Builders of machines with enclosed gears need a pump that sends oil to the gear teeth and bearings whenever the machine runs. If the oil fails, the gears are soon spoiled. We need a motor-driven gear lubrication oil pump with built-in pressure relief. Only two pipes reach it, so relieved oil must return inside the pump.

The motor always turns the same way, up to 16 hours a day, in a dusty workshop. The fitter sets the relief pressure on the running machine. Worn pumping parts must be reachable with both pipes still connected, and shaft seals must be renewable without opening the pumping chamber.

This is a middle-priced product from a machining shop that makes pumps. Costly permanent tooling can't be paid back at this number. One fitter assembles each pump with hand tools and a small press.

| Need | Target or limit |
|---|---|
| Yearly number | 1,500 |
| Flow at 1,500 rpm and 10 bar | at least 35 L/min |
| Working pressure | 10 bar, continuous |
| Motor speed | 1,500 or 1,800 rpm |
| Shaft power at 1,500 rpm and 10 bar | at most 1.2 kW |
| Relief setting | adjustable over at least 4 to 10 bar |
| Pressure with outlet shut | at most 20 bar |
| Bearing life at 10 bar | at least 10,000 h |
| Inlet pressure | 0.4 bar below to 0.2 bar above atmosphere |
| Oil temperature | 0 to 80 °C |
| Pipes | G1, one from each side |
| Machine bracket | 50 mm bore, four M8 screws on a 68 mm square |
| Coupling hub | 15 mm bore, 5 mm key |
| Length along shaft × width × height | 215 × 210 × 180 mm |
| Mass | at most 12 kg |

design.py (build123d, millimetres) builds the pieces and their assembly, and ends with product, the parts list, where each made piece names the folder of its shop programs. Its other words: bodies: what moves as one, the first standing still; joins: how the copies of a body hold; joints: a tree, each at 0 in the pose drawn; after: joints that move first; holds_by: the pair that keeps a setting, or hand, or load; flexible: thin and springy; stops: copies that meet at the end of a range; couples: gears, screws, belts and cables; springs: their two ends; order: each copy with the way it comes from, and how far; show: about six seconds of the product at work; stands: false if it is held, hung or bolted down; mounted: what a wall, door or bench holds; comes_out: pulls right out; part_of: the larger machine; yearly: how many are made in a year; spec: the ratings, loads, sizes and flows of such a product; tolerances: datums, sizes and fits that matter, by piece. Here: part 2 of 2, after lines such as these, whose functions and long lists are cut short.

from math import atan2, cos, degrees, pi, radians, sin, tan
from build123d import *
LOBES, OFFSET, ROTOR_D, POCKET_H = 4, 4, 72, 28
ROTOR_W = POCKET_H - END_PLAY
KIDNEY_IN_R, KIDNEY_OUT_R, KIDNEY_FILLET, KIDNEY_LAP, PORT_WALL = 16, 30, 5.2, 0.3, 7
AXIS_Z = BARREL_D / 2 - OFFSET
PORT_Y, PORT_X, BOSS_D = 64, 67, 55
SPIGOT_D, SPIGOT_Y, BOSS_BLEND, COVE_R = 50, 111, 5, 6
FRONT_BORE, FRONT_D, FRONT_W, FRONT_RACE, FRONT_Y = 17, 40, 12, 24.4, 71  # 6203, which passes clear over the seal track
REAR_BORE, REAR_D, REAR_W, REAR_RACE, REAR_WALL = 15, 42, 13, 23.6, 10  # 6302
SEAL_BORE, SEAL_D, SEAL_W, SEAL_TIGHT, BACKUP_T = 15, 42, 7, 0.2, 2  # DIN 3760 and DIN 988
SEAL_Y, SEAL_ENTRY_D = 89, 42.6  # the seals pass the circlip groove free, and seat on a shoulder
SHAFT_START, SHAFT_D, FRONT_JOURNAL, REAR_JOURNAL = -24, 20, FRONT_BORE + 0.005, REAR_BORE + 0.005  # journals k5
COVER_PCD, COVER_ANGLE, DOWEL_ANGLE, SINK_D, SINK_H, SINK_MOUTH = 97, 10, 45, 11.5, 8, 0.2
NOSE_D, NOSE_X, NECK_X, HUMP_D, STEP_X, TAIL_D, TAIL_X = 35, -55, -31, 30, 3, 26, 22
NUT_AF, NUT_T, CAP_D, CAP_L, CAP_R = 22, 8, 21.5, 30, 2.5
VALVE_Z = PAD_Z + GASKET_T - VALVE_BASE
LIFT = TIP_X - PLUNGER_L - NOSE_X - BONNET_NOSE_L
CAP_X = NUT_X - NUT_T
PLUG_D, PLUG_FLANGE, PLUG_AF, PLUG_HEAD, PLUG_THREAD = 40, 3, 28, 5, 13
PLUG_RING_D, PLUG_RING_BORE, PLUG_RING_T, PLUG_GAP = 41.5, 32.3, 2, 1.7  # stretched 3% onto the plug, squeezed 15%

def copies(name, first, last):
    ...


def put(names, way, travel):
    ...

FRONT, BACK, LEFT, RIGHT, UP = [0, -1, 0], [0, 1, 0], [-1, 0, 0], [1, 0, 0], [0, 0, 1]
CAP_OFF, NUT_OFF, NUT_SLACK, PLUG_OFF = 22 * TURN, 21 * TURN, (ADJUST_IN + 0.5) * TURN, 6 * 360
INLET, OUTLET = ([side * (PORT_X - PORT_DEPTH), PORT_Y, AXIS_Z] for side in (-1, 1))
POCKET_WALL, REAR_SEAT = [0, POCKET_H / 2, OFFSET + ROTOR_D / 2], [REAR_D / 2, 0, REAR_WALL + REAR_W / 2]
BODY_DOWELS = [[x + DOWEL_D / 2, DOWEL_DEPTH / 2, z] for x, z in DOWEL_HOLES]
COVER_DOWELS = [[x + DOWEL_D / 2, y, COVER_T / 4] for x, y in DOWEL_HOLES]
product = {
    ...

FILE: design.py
    "order": [
        {"put": ["Body-1"]},
        put(copies("Dowel", 1, 2), FRONT, 20),
        put("Valve pin-1", UP, 15),
        {"group": "spindle", "steps": [
            {"put": ["Shaft-1"]},
            put(["Front bearing inner ring-1", "Front bearing outer ring-1"], BACK, 80),
            put("Shaft circlip-1", BACK, 70)]},
        put("@spindle", BACK, 140),
        put("Bearing circlip-1", BACK, 70),
        {"put": ["Rotor key-1"], "path": [[0, 0, 6], [0, -60, 0]]},
        put("Inner rotor-1", FRONT, 60),
        put("Outer rotor-1", FRONT, 60),
        put("Cover O-ring-1", FRONT, 30),
        put("Cover-1", FRONT, 30),
        put(copies("Sunk lock washer", 1, 3), FRONT, 35),
        put(copies("Cover screw", 1, 3), FRONT, 50),
        put(["Bearing inner ring-1", "Bearing outer ring-1"], FRONT, 30),
        put("End O-ring-1", FRONT, 10),
        put("End cover-1", FRONT, 20),
        put("Nameplate-1", FRONT, 10),
        put("Warning sign-1", FRONT, 10),
        put(copies("Lock washer", 1, 3), FRONT, 10),
        put(copies("Cover screw", 4, 6), FRONT, 30),
        put("Shaft seal-1", BACK, 70),
        put("Backup washer-1", BACK, 60),
        put("Shaft seal-2", BACK, 60),
        put("Circlip-1", BACK, 50),
        put("Drive key-1", UP, 10),
        {"group": "valve", "steps": [
            {"put": ["Valve body-1"]},
            put("Plunger-1", LEFT, 60),
            put("Spring-1", LEFT, 50),
            put("Spring seat-1", LEFT, 20),
            put("Bonnet O-ring-1", LEFT, 15),
            put("Bonnet-1", LEFT, 35),
            put("Adjusting screw-1", LEFT, 35),
            put("Adjuster O-ring-1", LEFT, 30),
            put("Locknut-1", LEFT, 30)]},
        put("Gasket-1", UP, 10),
        put("@valve", UP, 20),
        put(copies("Lock washer", 4, 7), UP, 15),
        put(copies("Valve screw", 1, 4), UP, 60),
        put("Adjuster O-ring-2", LEFT, 20),
        put("Cap-1", LEFT, 20),
        {"group": "inlet", "steps": [{"put": ["Port plug-1"]}, put("Plug ring-1", RIGHT, 20)]},
        put("@inlet", LEFT, 20),
        {"group": "outlet", "steps": [{"put": ["Port plug-2"]}, put("Plug ring-2", LEFT, 20)]},
        put("@outlet", RIGHT, 20),
    ],
    "show": [
        {"move": {"inlet plug": PLUG_OFF, "outlet plug": PLUG_OFF}, "seconds": 1.5},
        {"move": {"drive": 720}, "seconds": 2, "steady": True},
        {"move": {"drive": 1260, "relief": LIFT}, "seconds": 1.5, "steady": True},
        {"move": {"drive": 1800, "relief": 0}, "seconds": 1.5, "steady": True},
    ],
    # These hold the rotors' end play between 0.035 and 0.085. Two thirds of the shaft's place in the pocket come through dowels and cover:
    # with all bands and the play of dowels and bearing seats at their worst, the offset strays by 0.05 of the 0.08 tip play
    "tolerances": {
        "Body": {"datums": [[0, 0, OFFSET + COVER_PCD / 2], POCKET_WALL, BODY_DOWELS[0]],
                 "features": [{"at": [0, POCKET_H, KIDNEY_OUT_R], "place": 0.02},
                              {"at": POCKET_WALL, "size": "H7", "ra": 0.8},
                              *[{"at": at, "size": "H7", "position": 0.02} for at in BODY_DOWELS],
                              {"at": [0, FRONT_Y + FRONT_W / 2, FRONT_D / 2], "size": "H7", "position": 0.04, "ra": 0.8},
                              {"at": [0, SEAL_Y + SEAL_W / 2, SEAL_D / 2], "size": "H8"},
                              {"at": [0, SPIGOT_Y - 10, SPIGOT_D / 2], "size": "h7"}]},
        "Cover": {"datums": [[0, OFFSET + COVER_PCD / 2, 0], REAR_SEAT, COVER_DOWELS[0]],
                  "features": [{"at": REAR_SEAT, "size": "H7", "ra": 0.8}, *[{"at": at, "size": "H7", "position": 0.02} for at in COVER_DOWELS]]},
        **{name: {"datums": [[x, 0, 0]], "features": [{"at": [x, 0, ROTOR_W], "place": 0.005}]}
           for name, x in (("Inner rotor", KIDNEY_IN_R), ("Outer rotor", KIDNEY_OUT_R))},
        "Shaft": {"features": [{"at": [d / 2, 0, z], "size": [-0.004, 0.004]}
                               for d, z in ((REAR_JOURNAL, -REAR_WALL - REAR_W / 2), (FRONT_JOURNAL, FRONT_Y + FRONT_W / 2))]},  # k5
    },
    "stands": False,
    "mounted": ["Body-1"],
    "part_of": "lubrication system of a machine",
    "spec": {
        "size": [PORT_X + PLUG_GAP + PLUG_FLANGE + PLUG_HEAD - CAP_X + CAP_L, None, AXIS_Z + VALVE_Z + NOSE_D / 2],
        "rpm": 1800,
        "celsius": [0, 80],
        "mates": [["Body-1", "G1 port", [-PORT_X, PORT_Y, AXIS_Z], LEFT], ["Body-1", "G1 port", [PORT_X, PORT_Y, AXIS_Z], RIGHT],
                  ["Shaft-1", "keyed shaft 15"], ["Body-1", "M8"]],
        # With the outlet shut, at the top setting and full speed
        "loads": [{"joint": "drive", "newton_metres": 9}, {"in": "Body-1", "bar": 16.5}, {"in": "Valve body-1", "bar": 16.5}],
        "work": [{"drive": "drive", "by": "motor", "out": "outer rotor", "travel": 360 * LOBES / (LOBES + 1), "newtons": 6000, "rated": 9500}],
        # Inlet (at the tank's atmospheric pressure) to a growing cell, a shrinking cell to the outlet, and back through the relief valve
        "flows": [
            {"of": "oil", "bar": 1, "in": INLET, "out": [-15, POCKET_H / 2, AXIS_Z + 20], "bore": 6},
            {"of": "oil", "bar": 10, "in": [15, POCKET_H / 2, AXIS_Z + 20], "out": OUTLET, "bore": 6},
            {"of": "oil", "bar": 10, "in": OUTLET, "out": INLET, "open": {"relief": LIFT}, "shut": {"relief": 0}},
        ],
    },
}
